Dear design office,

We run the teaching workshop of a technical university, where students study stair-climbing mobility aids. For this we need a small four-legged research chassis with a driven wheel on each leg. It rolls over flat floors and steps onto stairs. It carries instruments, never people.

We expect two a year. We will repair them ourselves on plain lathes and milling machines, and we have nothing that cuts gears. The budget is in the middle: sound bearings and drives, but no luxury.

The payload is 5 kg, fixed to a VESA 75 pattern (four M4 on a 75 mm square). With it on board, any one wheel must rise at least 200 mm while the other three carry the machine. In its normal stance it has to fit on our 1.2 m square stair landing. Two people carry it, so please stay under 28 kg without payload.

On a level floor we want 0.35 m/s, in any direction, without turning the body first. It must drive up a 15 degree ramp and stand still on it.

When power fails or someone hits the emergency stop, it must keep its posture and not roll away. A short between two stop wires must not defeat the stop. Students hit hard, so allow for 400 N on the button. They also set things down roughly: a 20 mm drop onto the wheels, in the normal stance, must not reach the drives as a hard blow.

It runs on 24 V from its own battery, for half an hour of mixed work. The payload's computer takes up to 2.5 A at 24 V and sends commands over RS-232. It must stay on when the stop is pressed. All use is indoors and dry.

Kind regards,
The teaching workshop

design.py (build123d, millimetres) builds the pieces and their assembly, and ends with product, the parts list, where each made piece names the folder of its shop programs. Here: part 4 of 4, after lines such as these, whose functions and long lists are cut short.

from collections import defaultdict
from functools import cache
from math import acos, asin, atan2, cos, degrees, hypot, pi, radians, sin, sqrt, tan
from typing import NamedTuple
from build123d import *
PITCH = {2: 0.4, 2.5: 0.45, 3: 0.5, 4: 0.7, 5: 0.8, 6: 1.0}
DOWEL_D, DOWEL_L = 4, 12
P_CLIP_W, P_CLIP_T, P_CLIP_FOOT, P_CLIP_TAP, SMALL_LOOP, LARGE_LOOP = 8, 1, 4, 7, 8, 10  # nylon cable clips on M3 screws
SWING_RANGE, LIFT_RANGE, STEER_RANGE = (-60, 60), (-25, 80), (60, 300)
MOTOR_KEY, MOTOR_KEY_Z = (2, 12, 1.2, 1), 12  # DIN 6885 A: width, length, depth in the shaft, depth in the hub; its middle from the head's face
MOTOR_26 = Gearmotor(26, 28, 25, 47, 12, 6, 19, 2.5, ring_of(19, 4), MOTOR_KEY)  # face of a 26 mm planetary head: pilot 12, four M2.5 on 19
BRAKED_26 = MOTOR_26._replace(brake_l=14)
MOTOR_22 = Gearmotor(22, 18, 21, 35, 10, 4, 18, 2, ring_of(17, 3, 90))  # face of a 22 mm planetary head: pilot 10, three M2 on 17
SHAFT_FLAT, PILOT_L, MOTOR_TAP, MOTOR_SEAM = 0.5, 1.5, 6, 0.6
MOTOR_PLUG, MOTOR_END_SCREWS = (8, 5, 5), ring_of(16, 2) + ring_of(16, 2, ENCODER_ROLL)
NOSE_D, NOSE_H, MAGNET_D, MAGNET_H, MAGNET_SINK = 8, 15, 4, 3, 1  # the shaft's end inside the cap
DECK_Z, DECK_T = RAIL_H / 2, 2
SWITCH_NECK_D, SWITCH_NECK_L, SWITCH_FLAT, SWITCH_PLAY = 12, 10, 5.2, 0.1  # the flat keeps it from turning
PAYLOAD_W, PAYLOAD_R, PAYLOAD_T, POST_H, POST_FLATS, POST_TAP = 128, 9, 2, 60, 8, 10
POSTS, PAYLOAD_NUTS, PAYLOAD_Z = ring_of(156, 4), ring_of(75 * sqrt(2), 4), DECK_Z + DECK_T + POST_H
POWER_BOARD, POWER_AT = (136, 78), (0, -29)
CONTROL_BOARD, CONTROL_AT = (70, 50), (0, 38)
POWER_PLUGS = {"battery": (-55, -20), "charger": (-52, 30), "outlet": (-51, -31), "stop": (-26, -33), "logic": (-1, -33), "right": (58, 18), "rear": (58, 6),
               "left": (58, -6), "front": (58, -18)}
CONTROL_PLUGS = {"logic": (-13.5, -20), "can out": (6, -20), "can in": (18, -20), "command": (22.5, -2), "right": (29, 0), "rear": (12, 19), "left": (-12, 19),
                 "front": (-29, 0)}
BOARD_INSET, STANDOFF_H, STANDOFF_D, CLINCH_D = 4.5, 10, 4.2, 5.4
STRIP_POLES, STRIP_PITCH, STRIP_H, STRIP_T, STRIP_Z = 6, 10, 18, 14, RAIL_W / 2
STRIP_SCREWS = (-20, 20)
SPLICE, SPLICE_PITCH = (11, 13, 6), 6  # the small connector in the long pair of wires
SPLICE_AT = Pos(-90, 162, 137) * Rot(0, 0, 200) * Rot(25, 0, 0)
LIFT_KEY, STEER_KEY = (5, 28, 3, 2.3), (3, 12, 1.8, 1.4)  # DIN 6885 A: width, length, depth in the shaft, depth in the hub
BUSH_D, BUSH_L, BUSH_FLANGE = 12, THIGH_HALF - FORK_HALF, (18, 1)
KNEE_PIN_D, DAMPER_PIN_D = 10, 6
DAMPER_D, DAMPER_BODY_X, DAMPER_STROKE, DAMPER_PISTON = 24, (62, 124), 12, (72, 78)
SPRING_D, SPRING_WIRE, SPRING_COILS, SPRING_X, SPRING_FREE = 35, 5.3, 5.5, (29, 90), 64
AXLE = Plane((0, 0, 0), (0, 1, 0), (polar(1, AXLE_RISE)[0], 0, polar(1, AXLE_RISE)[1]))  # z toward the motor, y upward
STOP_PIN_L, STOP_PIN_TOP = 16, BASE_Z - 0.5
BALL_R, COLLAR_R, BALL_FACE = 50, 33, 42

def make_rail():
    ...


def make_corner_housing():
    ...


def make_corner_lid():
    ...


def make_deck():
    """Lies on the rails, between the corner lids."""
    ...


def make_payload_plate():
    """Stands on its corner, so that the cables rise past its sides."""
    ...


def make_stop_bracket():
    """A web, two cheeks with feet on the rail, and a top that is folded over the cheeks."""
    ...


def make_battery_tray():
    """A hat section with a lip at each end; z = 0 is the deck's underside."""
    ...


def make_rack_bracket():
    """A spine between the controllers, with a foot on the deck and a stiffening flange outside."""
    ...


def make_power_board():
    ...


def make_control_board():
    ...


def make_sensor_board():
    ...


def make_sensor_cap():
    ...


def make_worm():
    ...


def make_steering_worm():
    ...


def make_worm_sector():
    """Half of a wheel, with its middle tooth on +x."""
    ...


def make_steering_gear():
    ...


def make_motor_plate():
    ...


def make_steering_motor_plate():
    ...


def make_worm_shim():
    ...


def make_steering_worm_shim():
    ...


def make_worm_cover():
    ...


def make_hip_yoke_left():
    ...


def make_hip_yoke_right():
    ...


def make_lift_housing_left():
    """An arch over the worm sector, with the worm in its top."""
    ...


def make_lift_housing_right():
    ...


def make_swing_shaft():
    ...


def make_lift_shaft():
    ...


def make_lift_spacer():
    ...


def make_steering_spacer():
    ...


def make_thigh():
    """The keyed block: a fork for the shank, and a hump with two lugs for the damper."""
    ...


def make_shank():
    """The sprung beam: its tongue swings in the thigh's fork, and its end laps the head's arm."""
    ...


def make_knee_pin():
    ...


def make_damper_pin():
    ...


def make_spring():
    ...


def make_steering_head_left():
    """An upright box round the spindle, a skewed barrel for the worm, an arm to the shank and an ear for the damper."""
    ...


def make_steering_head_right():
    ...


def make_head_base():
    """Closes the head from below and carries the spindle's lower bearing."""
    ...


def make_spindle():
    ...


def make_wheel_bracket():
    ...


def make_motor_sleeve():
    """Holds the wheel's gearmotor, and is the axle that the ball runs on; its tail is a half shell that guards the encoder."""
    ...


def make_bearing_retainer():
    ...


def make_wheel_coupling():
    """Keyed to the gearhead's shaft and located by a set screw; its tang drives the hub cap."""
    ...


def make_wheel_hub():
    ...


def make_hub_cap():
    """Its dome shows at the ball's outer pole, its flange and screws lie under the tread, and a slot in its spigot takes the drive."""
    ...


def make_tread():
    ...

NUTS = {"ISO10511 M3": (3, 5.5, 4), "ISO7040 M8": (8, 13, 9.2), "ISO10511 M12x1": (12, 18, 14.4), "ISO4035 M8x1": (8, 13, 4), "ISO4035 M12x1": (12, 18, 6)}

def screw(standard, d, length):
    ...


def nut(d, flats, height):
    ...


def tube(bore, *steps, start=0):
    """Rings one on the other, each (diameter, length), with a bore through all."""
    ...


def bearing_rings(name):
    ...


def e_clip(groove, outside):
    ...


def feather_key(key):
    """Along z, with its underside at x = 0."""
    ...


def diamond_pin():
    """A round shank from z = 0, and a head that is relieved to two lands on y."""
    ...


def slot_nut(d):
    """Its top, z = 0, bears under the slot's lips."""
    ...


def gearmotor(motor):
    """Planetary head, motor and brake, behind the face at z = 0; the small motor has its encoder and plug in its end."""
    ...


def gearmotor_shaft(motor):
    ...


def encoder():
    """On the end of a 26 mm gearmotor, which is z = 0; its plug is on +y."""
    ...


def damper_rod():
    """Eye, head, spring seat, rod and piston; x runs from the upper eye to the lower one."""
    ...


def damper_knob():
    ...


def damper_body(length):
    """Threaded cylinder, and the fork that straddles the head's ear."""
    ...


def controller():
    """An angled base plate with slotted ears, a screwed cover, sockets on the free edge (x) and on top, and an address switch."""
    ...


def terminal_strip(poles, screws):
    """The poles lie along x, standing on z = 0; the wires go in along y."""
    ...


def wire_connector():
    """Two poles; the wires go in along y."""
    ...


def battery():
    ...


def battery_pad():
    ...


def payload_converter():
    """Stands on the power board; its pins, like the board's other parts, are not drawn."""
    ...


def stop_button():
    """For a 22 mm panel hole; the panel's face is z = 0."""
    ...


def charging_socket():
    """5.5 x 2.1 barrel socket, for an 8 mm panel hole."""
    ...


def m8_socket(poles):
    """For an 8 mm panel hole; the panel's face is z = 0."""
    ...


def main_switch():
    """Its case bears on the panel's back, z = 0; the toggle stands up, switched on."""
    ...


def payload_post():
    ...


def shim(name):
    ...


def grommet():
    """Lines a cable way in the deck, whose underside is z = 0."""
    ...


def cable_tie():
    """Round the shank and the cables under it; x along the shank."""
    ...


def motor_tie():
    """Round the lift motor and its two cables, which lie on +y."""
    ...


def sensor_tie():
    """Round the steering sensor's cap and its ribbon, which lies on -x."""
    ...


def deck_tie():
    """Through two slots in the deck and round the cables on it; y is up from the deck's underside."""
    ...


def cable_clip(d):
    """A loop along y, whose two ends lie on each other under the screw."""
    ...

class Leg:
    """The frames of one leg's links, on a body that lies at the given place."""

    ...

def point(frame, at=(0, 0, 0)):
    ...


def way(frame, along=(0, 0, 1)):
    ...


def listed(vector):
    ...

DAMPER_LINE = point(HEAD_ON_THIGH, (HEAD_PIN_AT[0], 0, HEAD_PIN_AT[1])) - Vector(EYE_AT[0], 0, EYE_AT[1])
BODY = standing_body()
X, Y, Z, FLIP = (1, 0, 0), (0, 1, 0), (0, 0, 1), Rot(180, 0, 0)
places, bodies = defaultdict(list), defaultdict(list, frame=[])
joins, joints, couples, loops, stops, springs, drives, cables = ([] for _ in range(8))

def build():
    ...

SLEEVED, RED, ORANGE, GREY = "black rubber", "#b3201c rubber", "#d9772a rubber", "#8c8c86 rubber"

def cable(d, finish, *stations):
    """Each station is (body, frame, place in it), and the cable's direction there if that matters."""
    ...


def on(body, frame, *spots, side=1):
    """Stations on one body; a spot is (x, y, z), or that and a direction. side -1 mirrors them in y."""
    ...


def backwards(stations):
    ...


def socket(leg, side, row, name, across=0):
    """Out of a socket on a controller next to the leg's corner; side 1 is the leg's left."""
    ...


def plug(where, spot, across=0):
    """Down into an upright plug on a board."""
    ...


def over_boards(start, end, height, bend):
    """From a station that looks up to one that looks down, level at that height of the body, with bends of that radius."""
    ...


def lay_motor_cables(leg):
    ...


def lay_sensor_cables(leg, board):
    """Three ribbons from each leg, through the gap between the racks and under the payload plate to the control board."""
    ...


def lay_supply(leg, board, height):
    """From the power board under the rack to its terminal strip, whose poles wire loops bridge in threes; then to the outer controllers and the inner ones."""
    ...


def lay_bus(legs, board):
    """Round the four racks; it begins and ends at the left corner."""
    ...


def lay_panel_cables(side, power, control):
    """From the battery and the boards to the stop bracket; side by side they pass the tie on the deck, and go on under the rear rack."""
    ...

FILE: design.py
def lay_long_pair(front, right):
    """From the front strip in a wide bow to its connector, and on to a controller."""
    splice, half = front.side * SPLICE_AT, SPLICE[1] / 2
    for pole, finish in ((1, RED), (-1, SLEEVED)):
        bow, x = [(x, y, z + pole) for x, y, z in ((-17, 187, -22), (-44, 214, -7), (-64, 232, 32), (-81, 229, 84), (-96, 197, 118))], -pole * SPLICE_PITCH / 2
        cable(1.8, finish, *on("frame", front.strip, ((1.5 * pole * STRIP_PITCH, STRIP_H / 2, 4.5), Y)), *on("frame", front.side, (9 * pole - 3, 160, -16), *bow),
              *on("frame", splice, ((x, -half, 0), Y)))
        cable(1.8, finish, *on("frame", splice, ((x, half, 0), Y)), *on("frame", front.side, (-89, 132, 149 + pole), (-98, 113, 142 + pole)),
              *backwards(socket(right, -1, 1, "signal", 2 * pole)))


def lay_cables(legs):
    right, rear, _, front = legs
    power, control = (rear.side * Pos(*at, DECK_Z + STANDOFF_H) for at in (POWER_AT, CONTROL_AT))
    for leg, height in zip(legs, (56, 65, 68, 64)):
        lay_motor_cables(leg)
        lay_sensor_cables(leg, control)
        lay_supply(leg, power, height)
    lay_bus(legs, control)
    cable(4.5, GREY, *over_boards(*backwards([plug(power, POWER_PLUGS["logic"])]), plug(control, CONTROL_PLUGS["logic"]), 70, 22))
    lay_panel_cables(rear.side, power, control)
    lay_long_pair(front, right)


def lift_to_floor(name, swing):
    """The lift angle at which the ball of a leg that is swung so lies on the floor."""
    high, low = LIFT_RANGE
    for _ in range(16):
        middle = (high + low) / 2
        high, low = (middle, low) if Leg(name, BODY, (swing, middle)).head.position.Z > BALL_R else (high, middle)
    return high


def rolling(name):
    """Degrees that the wheel turns for a degree of swing, with its motor inboard."""
    leg = Leg(name, BODY, (0, lift_to_floor(name, 0)))
    forward = way(leg.head * Rot(0, 0, 180) * AXLE.location).cross(Vector(Z))
    return Vector(Z).cross(leg.head.position - leg.corner.position).dot(forward) / (BALL_R * forward.length**2)


def walk(legs):
    steps, swings, turns = [], {leg.name: leg.swing for leg in legs}, {leg.name: 0 for leg in legs}

    def move(seconds, raised=None):
        values = {}
        for leg in legs:
            up = leg is raised
            values |= {leg.link("swing"): swings[leg.name] - leg.swing,
                       leg.link("lift"): round((5 if up else lift_to_floor(leg.name, swings[leg.name])) - leg.lift, 2),
                       leg.link("steer"): (110 if up else 180) - leg.steer, leg.link("wheel"): turns[leg.name]}
        steps.append({"move": values, "seconds": seconds})

    move(0.8)
    for k, leg in enumerate(legs[:3]):
        for other, swing in ((legs[k - 1], 30), (leg, 0), (legs[k + 1], -30), (legs[k - 2], 0)):
            turns[other.name] += round((swing - swings[other.name]) * rolling(other.name))
            swings[other.name] = swing
        move(0.7)
        move(0.6, leg)
        move(0.5)
    return steps


def copies(piece, shape):
    return [where * shape for where in places[piece]]


def made(folder, material, finish):
    return {"folder": folder, "material": material, "finish": finish}


def bought(name, finish, material, grams, **more):
    return {"bought": name, "finish": finish, "material": material, "grams": grams, **more}


def thread(male, d, pitch, start, end, at=(0, 0)):
    return {"male": male, "d": d, "pitch": pitch, "from": [*at, start], "to": [*at, end]}


def face_threads(motor):
    return [thread(False, motor.screw, PITCH[motor.screw], 0, -MOTOR_TAP, at) for at in motor.screws]


def motor_threads(motor):
    """Those in its face, and those for the encoder."""
    return face_threads(motor) + [thread(False, 2, PITCH[2], motor.end, motor.end + MOTOR_TAP, at) for at in MOTOR_END_SCREWS]


DAMPER_THREAD = {"male": True, "d": DAMPER_D, "pitch": 1, "from": [SPRING_X[1] - 8, 0, 0], "to": [DAMPER_BODY_X[1], 0, 0]}
SWING_MOTOR = "DC gear motor 24 V 20 W, 26 mm planetary head 53:1, keyed shaft"
STRONG_MOTOR = "DC gear motor 24 V 20 W, 26 mm planetary head 139:1, keyed shaft"
WHEEL_MOTOR = "DC gear motor 24 V 20 W, 26 mm planetary head 66:1, sealed and keyed shaft, spring-applied brake 30 mN m"
STEER_MOTOR = "DC gear motor 24 V 9 W, 22 mm planetary head 26:1, encoder 256 lines"
DAMPER = "coil-over oil damper, 141 eye to eye, 12 stroke, adjustable rebound and preload"

if __name__ == "__main__":
    legs, order = build()
    lay_cables(legs)
    assembly = Compound(children=[
        *copies("Rail", make_rail()),  # Rail
        *copies("Corner housing", make_corner_housing()),  # Corner housing
        *copies("Corner lid", make_corner_lid()),  # Corner lid
        *copies("Deck", make_deck()),  # Deck
        *copies("Battery tray", make_battery_tray()),  # Battery tray
        *copies("Rack bracket", make_rack_bracket()),  # Rack bracket
        *copies("Stop bracket", make_stop_bracket()),  # Stop bracket
        *copies("Payload plate", make_payload_plate()),  # Payload plate
        *copies("Hip yoke left", make_hip_yoke_left()),  # Hip yoke left
        *copies("Hip yoke right", make_hip_yoke_right()),  # Hip yoke right
        *copies("Lift housing left", make_lift_housing_left()),  # Lift housing left
        *copies("Lift housing right", make_lift_housing_right()),  # Lift housing right
        *copies("Swing shaft", make_swing_shaft()),  # Swing shaft
        *copies("Lift shaft", make_lift_shaft()),  # Lift shaft
        *copies("Lift spacer", make_lift_spacer()),  # Lift spacer
        *copies("Worm", make_worm()),  # Worm
        *copies("Worm sector", make_worm_sector()),  # Worm sector
        *copies("Motor plate", make_motor_plate()),  # Motor plate
        *copies("Worm shim", make_worm_shim()),  # Worm shim
        *copies("Thigh", make_thigh()),  # Thigh
        *copies("Shank", make_shank()),  # Shank
        *copies("Knee pin", make_knee_pin()),  # Knee pin
        *copies("Damper pin", make_damper_pin()),  # Damper pin
        *copies("Spring", make_spring()),  # Spring
        *copies("Steering head left", make_steering_head_left()),  # Steering head left
        *copies("Steering head right", make_steering_head_right()),  # Steering head right
        *copies("Head base", make_head_base()),  # Head base
        *copies("Spindle", make_spindle()),  # Spindle
        *copies("Steering spacer", make_steering_spacer()),  # Steering spacer
        *copies("Steering worm", make_steering_worm()),  # Steering worm
        *copies("Steering gear", make_steering_gear()),  # Steering gear
        *copies("Steering motor plate", make_steering_motor_plate()),  # Steering motor plate
        *copies("Steering worm shim", make_steering_worm_shim()),  # Steering worm shim
        *copies("Worm cover", make_worm_cover()),  # Worm cover
        *copies("Wheel bracket", make_wheel_bracket()),  # Wheel bracket
        *copies("Motor sleeve", make_motor_sleeve()),  # Motor sleeve
        *copies("Bearing retainer", make_bearing_retainer()),  # Bearing retainer
        *copies("Wheel coupling", make_wheel_coupling()),  # Wheel coupling
        *copies("Wheel hub", make_wheel_hub()),  # Wheel hub
        *copies("Tread", make_tread()),  # Tread
        *copies("Hub cap", make_hub_cap()),  # Hub cap
        *copies("Sensor cap", make_sensor_cap()),  # Sensor cap
        *copies("Sensor board", make_sensor_board()),  # Sensor board
        *copies("Power board", make_power_board()),  # Power board
        *copies("Control board", make_control_board()),  # Control board
        *copies("Swing gearmotor", gearmotor(MOTOR_26)),  # Swing gearmotor
        *copies("Swing output shaft", gearmotor_shaft(MOTOR_26)),  # Swing output shaft
        *copies("Lift gearmotor", gearmotor(MOTOR_26)),  # Lift gearmotor
        *copies("Lift output shaft", gearmotor_shaft(MOTOR_26)),  # Lift output shaft
        *copies("Wheel gearmotor", gearmotor(BRAKED_26)),  # Wheel gearmotor
        *copies("Wheel output shaft", gearmotor_shaft(MOTOR_26)),  # Wheel output shaft
        *copies("Encoder", encoder()),  # Encoder
        *copies("Steering gearmotor", gearmotor(MOTOR_22)),  # Steering gearmotor
        *copies("Steering output shaft", gearmotor_shaft(MOTOR_22)),  # Steering output shaft
        *copies("Damper rod", damper_rod()),  # Damper rod
        *copies("Damper body", damper_body(DAMPER_LINE.length)),  # Damper body
        *copies("Preload ring", tube(DAMPER_D, (SPRING_D + 2, 3), (SPRING_D - 4, 3))),  # Preload ring
        *copies("Damper knob", damper_knob()),  # Damper knob
        *copies("Controller", controller()),  # Controller
        *copies("Terminal strip", terminal_strip(STRIP_POLES, STRIP_SCREWS)),  # Terminal strip
        *copies("Wire connector", wire_connector()),  # Wire connector
        *copies("Battery", battery()),  # Battery
        *copies("Battery pad", battery_pad()),  # Battery pad
        *copies("Payload converter", payload_converter()),  # Payload converter
        *copies("Stop button", stop_button()),  # Stop button
        *copies("Button nut", tube(22, (28, 6))),  # Button nut
        *copies("Charging socket", charging_socket()),  # Charging socket
        *copies("Command socket", m8_socket(4)),  # Command socket
        *copies("Payload socket", m8_socket(3)),  # Payload socket
        *copies("Main switch", main_switch()),  # Main switch
        *copies("Cable clip 8", cable_clip(SMALL_LOOP)),  # Cable clip 8
        *copies("Cable clip 10", cable_clip(LARGE_LOOP)),  # Cable clip 10
        *copies("Deck tie", deck_tie()),  # Deck tie
        *copies("Cable tie", cable_tie()),  # Cable tie
        *copies("Motor tie", motor_tie()),  # Motor tie
        *copies("Sensor tie", sensor_tie()),  # Sensor tie
        *copies("Magnet", tube(0, (MAGNET_D, MAGNET_H))),  # Magnet
        *copies("Grommet", grommet()),  # Grommet
        *copies("Joint shim", shim("Joint shim")),  # Joint shim
        *copies("Spindle shim", shim("Spindle shim")),  # Spindle shim
        *copies("Payload post", payload_post()),  # Payload post
        *copies("Knee bush", tube(KNEE_PIN_D + 0.03, (BUSH_D, BUSH_L), BUSH_FLANGE, start=-BUSH_L)),  # Knee bush
        *copies("6902 inner ring", bearing_rings("6902")[0]),  # 6902 inner ring
        *copies("6902 outer ring", bearing_rings("6902")[1]),  # 6902 outer ring
        *copies("6202 inner ring", bearing_rings("6202")[0]),  # 6202 inner ring
        *copies("6202 outer ring", bearing_rings("6202")[1]),  # 6202 outer ring
        *copies("71900 inner ring", bearing_rings("71900")[0]),  # 71900 inner ring
        *copies("71900 outer ring", bearing_rings("71900")[1]),  # 71900 outer ring
        *copies("708 inner ring", bearing_rings("708")[0]),  # 708 inner ring
        *copies("708 outer ring", bearing_rings("708")[1]),  # 708 outer ring
        *copies("6000 inner ring", bearing_rings("6000")[0]),  # 6000 inner ring
        *copies("6000 outer ring", bearing_rings("6000")[1]),  # 6000 outer ring
        *copies("688 inner ring", bearing_rings("688")[0]),  # 688 inner ring
        *copies("688 outer ring", bearing_rings("688")[1]),  # 688 outer ring
        *copies("6805 inner ring", bearing_rings("6805")[0]),  # 6805 inner ring
        *copies("6805 outer ring", bearing_rings("6805")[1]),  # 6805 outer ring
        *copies("6806 inner ring", bearing_rings("6806")[0]),  # 6806 inner ring
        *copies("6806 outer ring", bearing_rings("6806")[1]),  # 6806 outer ring
        *copies("Key 5x5x28", feather_key(LIFT_KEY)),  # Key 5x5x28
        *copies("Key 3x3x12", feather_key(STEER_KEY)),  # Key 3x3x12
        *copies("Key 2x2x12", feather_key(MOTOR_KEY)),  # Key 2x2x12
        *copies("Dowel 4x12", tube(0, (DOWEL_D, DOWEL_L))),  # Dowel 4x12
        *copies("Diamond pin 4x12", diamond_pin()),  # Diamond pin 4x12
        *copies("Dowel 4x16", tube(0, (DOWEL_D, STOP_PIN_L))),  # Dowel 4x16
        *copies("E-clip 4", e_clip(4, 9)),  # E-clip 4
        *copies("Slot nut M3", slot_nut(3)),  # Slot nut M3
        *copies("Slot nut M4", slot_nut(4)),  # Slot nut M4
        *copies("Standoff M3x10", tube(3, (STANDOFF_D, STANDOFF_H))),  # Standoff M3x10
        *copies("Clinch nut M4", tube(4, (CLINCH_D, 0.9), (7.9, 2), start=-0.9)),  # Clinch nut M4
        *copies("Stud M3x10", tube(0, (3, 10))),  # Stud M3x10
        *copies("Lock nut M12x1", nut(*NUTS["ISO10511 M12x1"])),  # Lock nut M12x1
        *copies("Lock nut M8", nut(*NUTS["ISO7040 M8"])),  # Lock nut M8
        *copies("Nut M8x1", nut(*NUTS["ISO4035 M8x1"])),  # Nut M8x1
        *copies("Nut M12x1", nut(*NUTS["ISO4035 M12x1"])),  # Nut M12x1
        *copies("Lock nut M3", nut(*NUTS["ISO10511 M3"])),  # Lock nut M3
        *copies("Button screw M4x6", screw("ISO7380", 4, 6)),  # Button screw M4x6
        *copies("Button screw M4x8", screw("ISO7380", 4, 8)),  # Button screw M4x8
        *copies("Screw M2x6", screw("ISO4762", 2, 6)),  # Screw M2x6
        *copies("Screw M2x16", screw("ISO4762", 2, 16)),  # Screw M2x16
        *copies("Screw M2.5x6", screw("ISO4762", 2.5, 6)),  # Screw M2.5x6
        *copies("Screw M2.5x8", screw("ISO4762", 2.5, 8)),  # Screw M2.5x8
        *copies("Screw M2.5x10", screw("ISO4762", 2.5, 10)),  # Screw M2.5x10
        *copies("Screw M2.5x16", screw("ISO4762", 2.5, 16)),  # Screw M2.5x16
        *copies("Screw M3x8", screw("ISO4762", 3, 8)),  # Screw M3x8
        *copies("Screw M3x10", screw("ISO4762", 3, 10)),  # Screw M3x10
        *copies("Screw M3x12", screw("ISO4762", 3, 12)),  # Screw M3x12
        *copies("Screw M4x12", screw("ISO4762", 4, 12)),  # Screw M4x12
        *copies("Screw M5x16", screw("ISO4762", 5, 16)),  # Screw M5x16
        *copies("Screw M5x60", screw("ISO4762", 5, 60)),  # Screw M5x60
        *copies("Set screw M2.5x3", screw("ISO4026", 2.5, 3)),  # Set screw M2.5x3
        *copies("Set screw M4x5", screw("ISO4026", 4, 5)),  # Set screw M4x5
        *copies("Set screw M4x10", screw("ISO4026", 4, 10)),  # Set screw M4x10
    ])

    product = {
        "name": "Wheel-legged research chassis",
        "yearly": 2,
        "pieces": {
            "Rail": made("rail", "aluminium 6063-T6", "aluminium"),
            "Corner housing": made("corner_housing", "aluminium 6061-T6", "aluminium"),
            "Corner lid": made("corner_lid", "aluminium 6061-T6", "aluminium"),
            "Deck": made("deck", "aluminium 5052-H32", "aluminium"),
            "Battery tray": made("battery_tray", "aluminium 5052-H32", "aluminium"),
            "Rack bracket": made("rack_bracket", "aluminium 5052-H32", "aluminium"),
            "Stop bracket": made("stop_bracket", "aluminium 5052-H32", "aluminium"),
            "Payload plate": made("payload_plate", "aluminium 5052-H32", "aluminium"),
            "Hip yoke left": made("hip_yoke_left", "aluminium 6061-T6", "aluminium"),
            "Hip yoke right": made("hip_yoke_right", "aluminium 6061-T6", "aluminium"),
            "Lift housing left": made("lift_housing_left", "aluminium 6061-T6", "aluminium"),
            "Lift housing right": made("lift_housing_right", "aluminium 6061-T6", "aluminium"),
            "Swing shaft": made("swing_shaft", "steel C45", "steel"),
            "Lift shaft": made("lift_shaft", "steel C45", "steel"),
            "Lift spacer": made("lift_spacer", "steel C45", "steel"),
            "Worm": made("worm", "steel C45", "steel"),
            "Worm sector": made("worm_sector", "phosphor bronze", "bronze"),
            "Motor plate": made("motor_plate", "aluminium 6061-T6", "aluminium"),
            "Worm shim": made("worm_shim", "aluminium 5052-H32", "aluminium"),
            "Thigh": made("thigh", "aluminium 6061-T6", "aluminium"),
            "Shank": made("shank", "aluminium 6061-T6", "aluminium"),
            "Knee pin": made("knee_pin", "stainless steel 303", "stainless steel"),
            "Damper pin": made("damper_pin", "stainless steel 303", "stainless steel"),
            "Spring": made("spring", "spring steel", "steel"),
            "Steering head left": made("steering_head_left", "aluminium 6061-T6", "aluminium"),
            "Steering head right": made("steering_head_right", "aluminium 6061-T6", "aluminium"),
            "Head base": made("head_base", "aluminium 6061-T6", "aluminium"),
            "Spindle": made("spindle", "steel C45", "steel"),
            "Steering spacer": made("steering_spacer", "steel C45", "steel"),
            "Steering worm": made("steering_worm", "steel C45", "steel"),
            "Steering gear": made("steering_gear", "phosphor bronze", "bronze"),
            "Steering motor plate": made("steering_motor_plate", "aluminium 6061-T6", "aluminium"),
            "Steering worm shim": made("steering_worm_shim", "aluminium 5052-H32", "aluminium"),
            "Worm cover": made("worm_cover", "aluminium 6061-T6", "aluminium"),
            "Wheel bracket": made("wheel_bracket", "aluminium 6061-T6", "aluminium"),
            "Motor sleeve": made("motor_sleeve", "aluminium 7075-T6", "aluminium"),
            "Bearing retainer": made("bearing_retainer", "steel C45", "steel"),
            "Wheel coupling": made("wheel_coupling", "steel C45", "steel"),
            "Wheel hub": made("wheel_hub", "aluminium 6061-T6", "aluminium"),
            "Tread": made("tread", "rubber", "#5c2410 rubber"),
            "Hub cap": made("hub_cap", "aluminium 6061-T6", "aluminium"),
            "Sensor cap": made("sensor_cap", "aluminium 6061-T6", "aluminium"),
            "Sensor board": made("sensor_board", "FR4", "#3f5a38 plastic"),
            "Power board": made("power_board", "FR4", "green"),
            "Control board": made("control_board", "FR4", "green"),
            "Swing gearmotor": bought(SWING_MOTOR, "black paint", "steel", 205, threads=motor_threads(MOTOR_26)),
            "Swing output shaft": bought(SWING_MOTOR, "steel", "steel", 6),
            "Lift gearmotor": bought(STRONG_MOTOR, "black paint", "steel", 205, threads=motor_threads(MOTOR_26)),
            "Lift output shaft": bought(STRONG_MOTOR, "steel", "steel", 6),
            "Wheel gearmotor": bought(WHEEL_MOTOR, "black paint", "steel", 240, threads=motor_threads(BRAKED_26)),
            "Wheel output shaft": bought(WHEEL_MOTOR, "steel", "steel", 6),
            "Encoder": bought("optical encoder kit, 500 lines, 5 V, line driver, keyed 10-pin plug", "black plastic", "PBT-GF30", 15),
            "Steering gearmotor": bought(STEER_MOTOR, "black paint", "steel", 95, threads=face_threads(MOTOR_22)),
            "Steering output shaft": bought(STEER_MOTOR, "steel", "steel", 2.6),
            "Damper rod": bought(DAMPER, "chrome", "aluminium", 45),
            "Damper body": bought(DAMPER, "aluminium", "aluminium", 65, threads=[DAMPER_THREAD]),
            "Preload ring": bought("self-locking preload ring M24x1", "aluminium", "aluminium", 6, threads=[thread(False, DAMPER_D, 1, 0, 6)]),
            "Damper knob": bought(DAMPER, "#7a1420 paint", "aluminium", 3),
            "Controller": bought("position controller for brushed motors, 11 to 50 V, 5 A, CANopen, encoder and analogue inputs, brake output", "black paint",
                                 "aluminium", 170),
            "Terminal strip": bought("screw terminal strip, 6 poles, 4 mm2, 24 A", "white plastic", "PA6", 22),
            "Wire connector": bought("screw terminal block, 2 poles, 1 mm2", "white plastic", "PA6", 2),
            "Battery": bought("lithium-ion battery pack 7S2P 25.2 V 5 Ah 40 A, with protection board, thermistor and XT60 socket", "#24407a plastic", "PVC", 720),
            "Battery pad": bought("self-adhesive foam pad, 3 mm", "black rubber", "foam", 3),
            "Payload converter": bought("potted DC converter for boards, 18 to 36 V in, 24 V 2.5 A out, 2 x 1 inch", "black paint", "aluminium", 40),
            "Stop button": bought("emergency stop button 22 mm, latching, two normally closed contacts, 24 V 3 A", "red plastic", "PA6", 40,
                                  threads=[thread(True, 22, 1.5, 0, -14)]),
            "Button nut": bought("ring nut M22x1.5 of the stop button", "black plastic", "PA6", 2, threads=[thread(False, 22, 1.5, 0, 6)]),
            "Charging socket": {"bought": "JACK 5.5x2.1"},
            "Command socket": bought("M8 panel socket, 4 poles, 30 V 3 A", "nickel", "brass", 6, threads=[thread(True, 8, 1, 0, -8)]),
            "Payload socket": bought("M8 panel socket, 3 poles, 60 V 4 A", "nickel", "brass", 6, threads=[thread(True, 8, 1, 0, -8)]),

            "Main switch": bought("toggle switch with circuit breaker, 50 V DC 35 A, screw terminals under insulating boots", "black plastic", "PA6", 48,
                                  threads=[thread(True, SWITCH_NECK_D, 1, 0, SWITCH_NECK_L)]),
            "Cable clip 8": bought("nylon P-clip for an 8 mm bundle, M3", "black plastic", "PA6", 0.5),
            "Cable clip 10": bought("nylon P-clip for a 10 mm bundle, M3", "black plastic", "PA6", 0.6),
            "Deck tie": bought("cable tie 3 x 150", "black plastic", "PA6", 0.5, flexible=True),
            "Cable tie": bought("cable tie 3 x 150", "black plastic", "PA6", 0.5, flexible=True),
            "Motor tie": bought("cable tie 3 x 150", "black plastic", "PA6", 0.5, flexible=True),
            "Sensor tie": bought("cable tie 3 x 150", "black plastic", "PA6", 0.5, flexible=True),
            "Magnet": bought("disc magnet NdFeB 4 x 3, diametrically magnetised", "nickel", "steel", 0.3),
            "Grommet": bought("oval rubber grommet for a 39 x 17 slot in 2 mm sheet", "black rubber", "rubber", 1.5),
            "Joint shim": bought("shim ring 15 x 18 x 0.2", "steel", "steel", 0.12),
            "Spindle shim": bought("shim ring DIN 988 10 x 16 x 0.2", "steel", "steel", 0.2),
            "Payload post": bought("hexagon spacer M4 x 60, 8 across flats, tapped at both ends", "aluminium", "aluminium", 8,
                                   threads=[thread(False, 4, PITCH[4], 0, POST_TAP), thread(False, 4, PITCH[4], POST_H, POST_H - POST_TAP)]),
            "Knee bush": bought("flanged plain bush 10 x 12 x 5, sintered bronze", "bronze", "bronze", 2),
            "6902 inner ring": {"bought": "BEARING 6902"},
            "6902 outer ring": {"bought": "BEARING 6902"},
            "6202 inner ring": bought("ball bearing 6202-2RS, 15 x 35 x 11", "steel", "steel", 14),
            "6202 outer ring": bought("ball bearing 6202-2RS, 15 x 35 x 11", "steel", "steel", 31),
            "71900 inner ring": bought("angular contact ball bearing 71900, 10 x 22 x 6, 25 degrees", "steel", "steel", 3),
            "71900 outer ring": bought("angular contact ball bearing 71900, 10 x 22 x 6, 25 degrees", "steel", "steel", 6),
            "708 inner ring": bought("angular contact ball bearing 708, 8 x 22 x 7, 25 degrees", "steel", "steel", 3),
            "708 outer ring": bought("angular contact ball bearing 708, 8 x 22 x 7, 25 degrees", "steel", "steel", 8),
            "6000 inner ring": {"bought": "BEARING 6000"},
            "6000 outer ring": {"bought": "BEARING 6000"},
            "688 inner ring": {"bought": "BEARING 688"},
            "688 outer ring": {"bought": "BEARING 688"},
            "6805 inner ring": {"bought": "BEARING 6805"},
            "6805 outer ring": {"bought": "BEARING 6805"},
            "6806 inner ring": bought("ball bearing 6806-2RS, 30 x 42 x 7", "steel", "steel", 9),
            "6806 outer ring": bought("ball bearing 6806-2RS, 30 x 42 x 7", "steel", "steel", 15),
            "Key 5x5x28": bought("feather key DIN 6885 A 5 x 5 x 28", "steel", "steel", 5),
            "Key 3x3x12": bought("feather key DIN 6885 A 3 x 3 x 12", "steel", "steel", 1),
            "Key 2x2x12": bought("feather key DIN 6885 A 2 x 2 x 12", "steel", "steel", 0.4),
            "Dowel 4x12": {"bought": "ISO2338 4x12"},
            "Diamond pin 4x12": bought("diamond locating dowel pin 4 x 12, hardened and ground, with a round press-in shank 4 p6", "steel", "steel", 1),
            "Dowel 4x16": {"bought": "ISO2338 4x16"},
            "E-clip 4": {"bought": "DIN6799 4"},
            "Slot nut M3": bought("T-slot nut M3, slot 6", "zinc steel", "steel", 3, threads=[thread(False, 3, PITCH[3], 1.2, -3.8)]),
            "Slot nut M4": bought("T-slot nut M4, slot 6", "zinc steel", "steel", 3, threads=[thread(False, 4, PITCH[4], 1.2, -3.8)]),
            "Standoff M3x10": {"bought": "STANDOFF M3x10"},
            "Clinch nut M4": {"bought": "CLINCH M4"},
            "Stud M3x10": {"bought": "STUD M3x10"},
            "Lock nut M12x1": {"bought": "ISO10511 M12x1"},
            "Lock nut M8": {"bought": "ISO7040 M8"},
            "Nut M8x1": {"bought": "ISO4035 M8x1"},
            "Nut M12x1": {"bought": "ISO4035 M12x1"},
            "Lock nut M3": {"bought": "ISO10511 M3"},
            "Button screw M4x6": {"bought": "ISO7380 M4x6"},
            "Button screw M4x8": {"bought": "ISO7380 M4x8"},
            "Screw M2x6": {"bought": "ISO4762 M2x6"},
            "Screw M2x16": {"bought": "ISO4762 M2x16"},
            "Screw M2.5x6": {"bought": "ISO4762 M2.5x6"},
            "Screw M2.5x8": {"bought": "ISO4762 M2.5x8"},
            "Screw M2.5x10": {"bought": "ISO4762 M2.5x10"},
            "Screw M2.5x16": {"bought": "ISO4762 M2.5x16"},
            "Screw M3x8": {"bought": "ISO4762 M3x8"},
            "Screw M3x10": {"bought": "ISO4762 M3x10"},
            "Screw M3x12": {"bought": "ISO4762 M3x12"},
            "Screw M4x12": {"bought": "ISO4762 M4x12"},
            "Screw M5x16": {"bought": "ISO4762 M5x16"},
            "Screw M5x60": {"bought": "ISO4762 M5x60"},
            "Set screw M2.5x3": {"bought": "ISO4026 M2.5x3"},
            "Set screw M4x5": {"bought": "ISO4026 M4x5"},
            "Set screw M4x10": {"bought": "ISO4026 M4x10"},
        },
        # The screws of the drives and all set screws go in with thread locker, which is not listed
        "bodies": dict(bodies), "joins": joins, "joints": joints, "couples": couples, "loops": loops, "stops": stops, "springs": springs, "drives": drives,
        "order": order,
        "cables": cables,
        "tools": [{"on": "Payload plate-1", "at": listed(point(BODY, (0, 0, PAYLOAD_Z + PAYLOAD_T))), "payload_kg": 5}],
        "show": walk(legs),
        "carries": [{"on": ["Payload plate-1"], "newtons": 50}],
        # The mass is an estimate: 20 kg of chassis, and 1 kg of battery and tray. The lift load is that of a step with level legs and the payload.
        "spec": {"grams": 21000, "volts": 24, "watts": 350,
                 "loads": [{"joint": "front lift", "newton_metres": 25}, {"on": "Stop button-1", "newtons": 400, "way": listed(way(BODY, (0, 0, -1)))}]},
    }
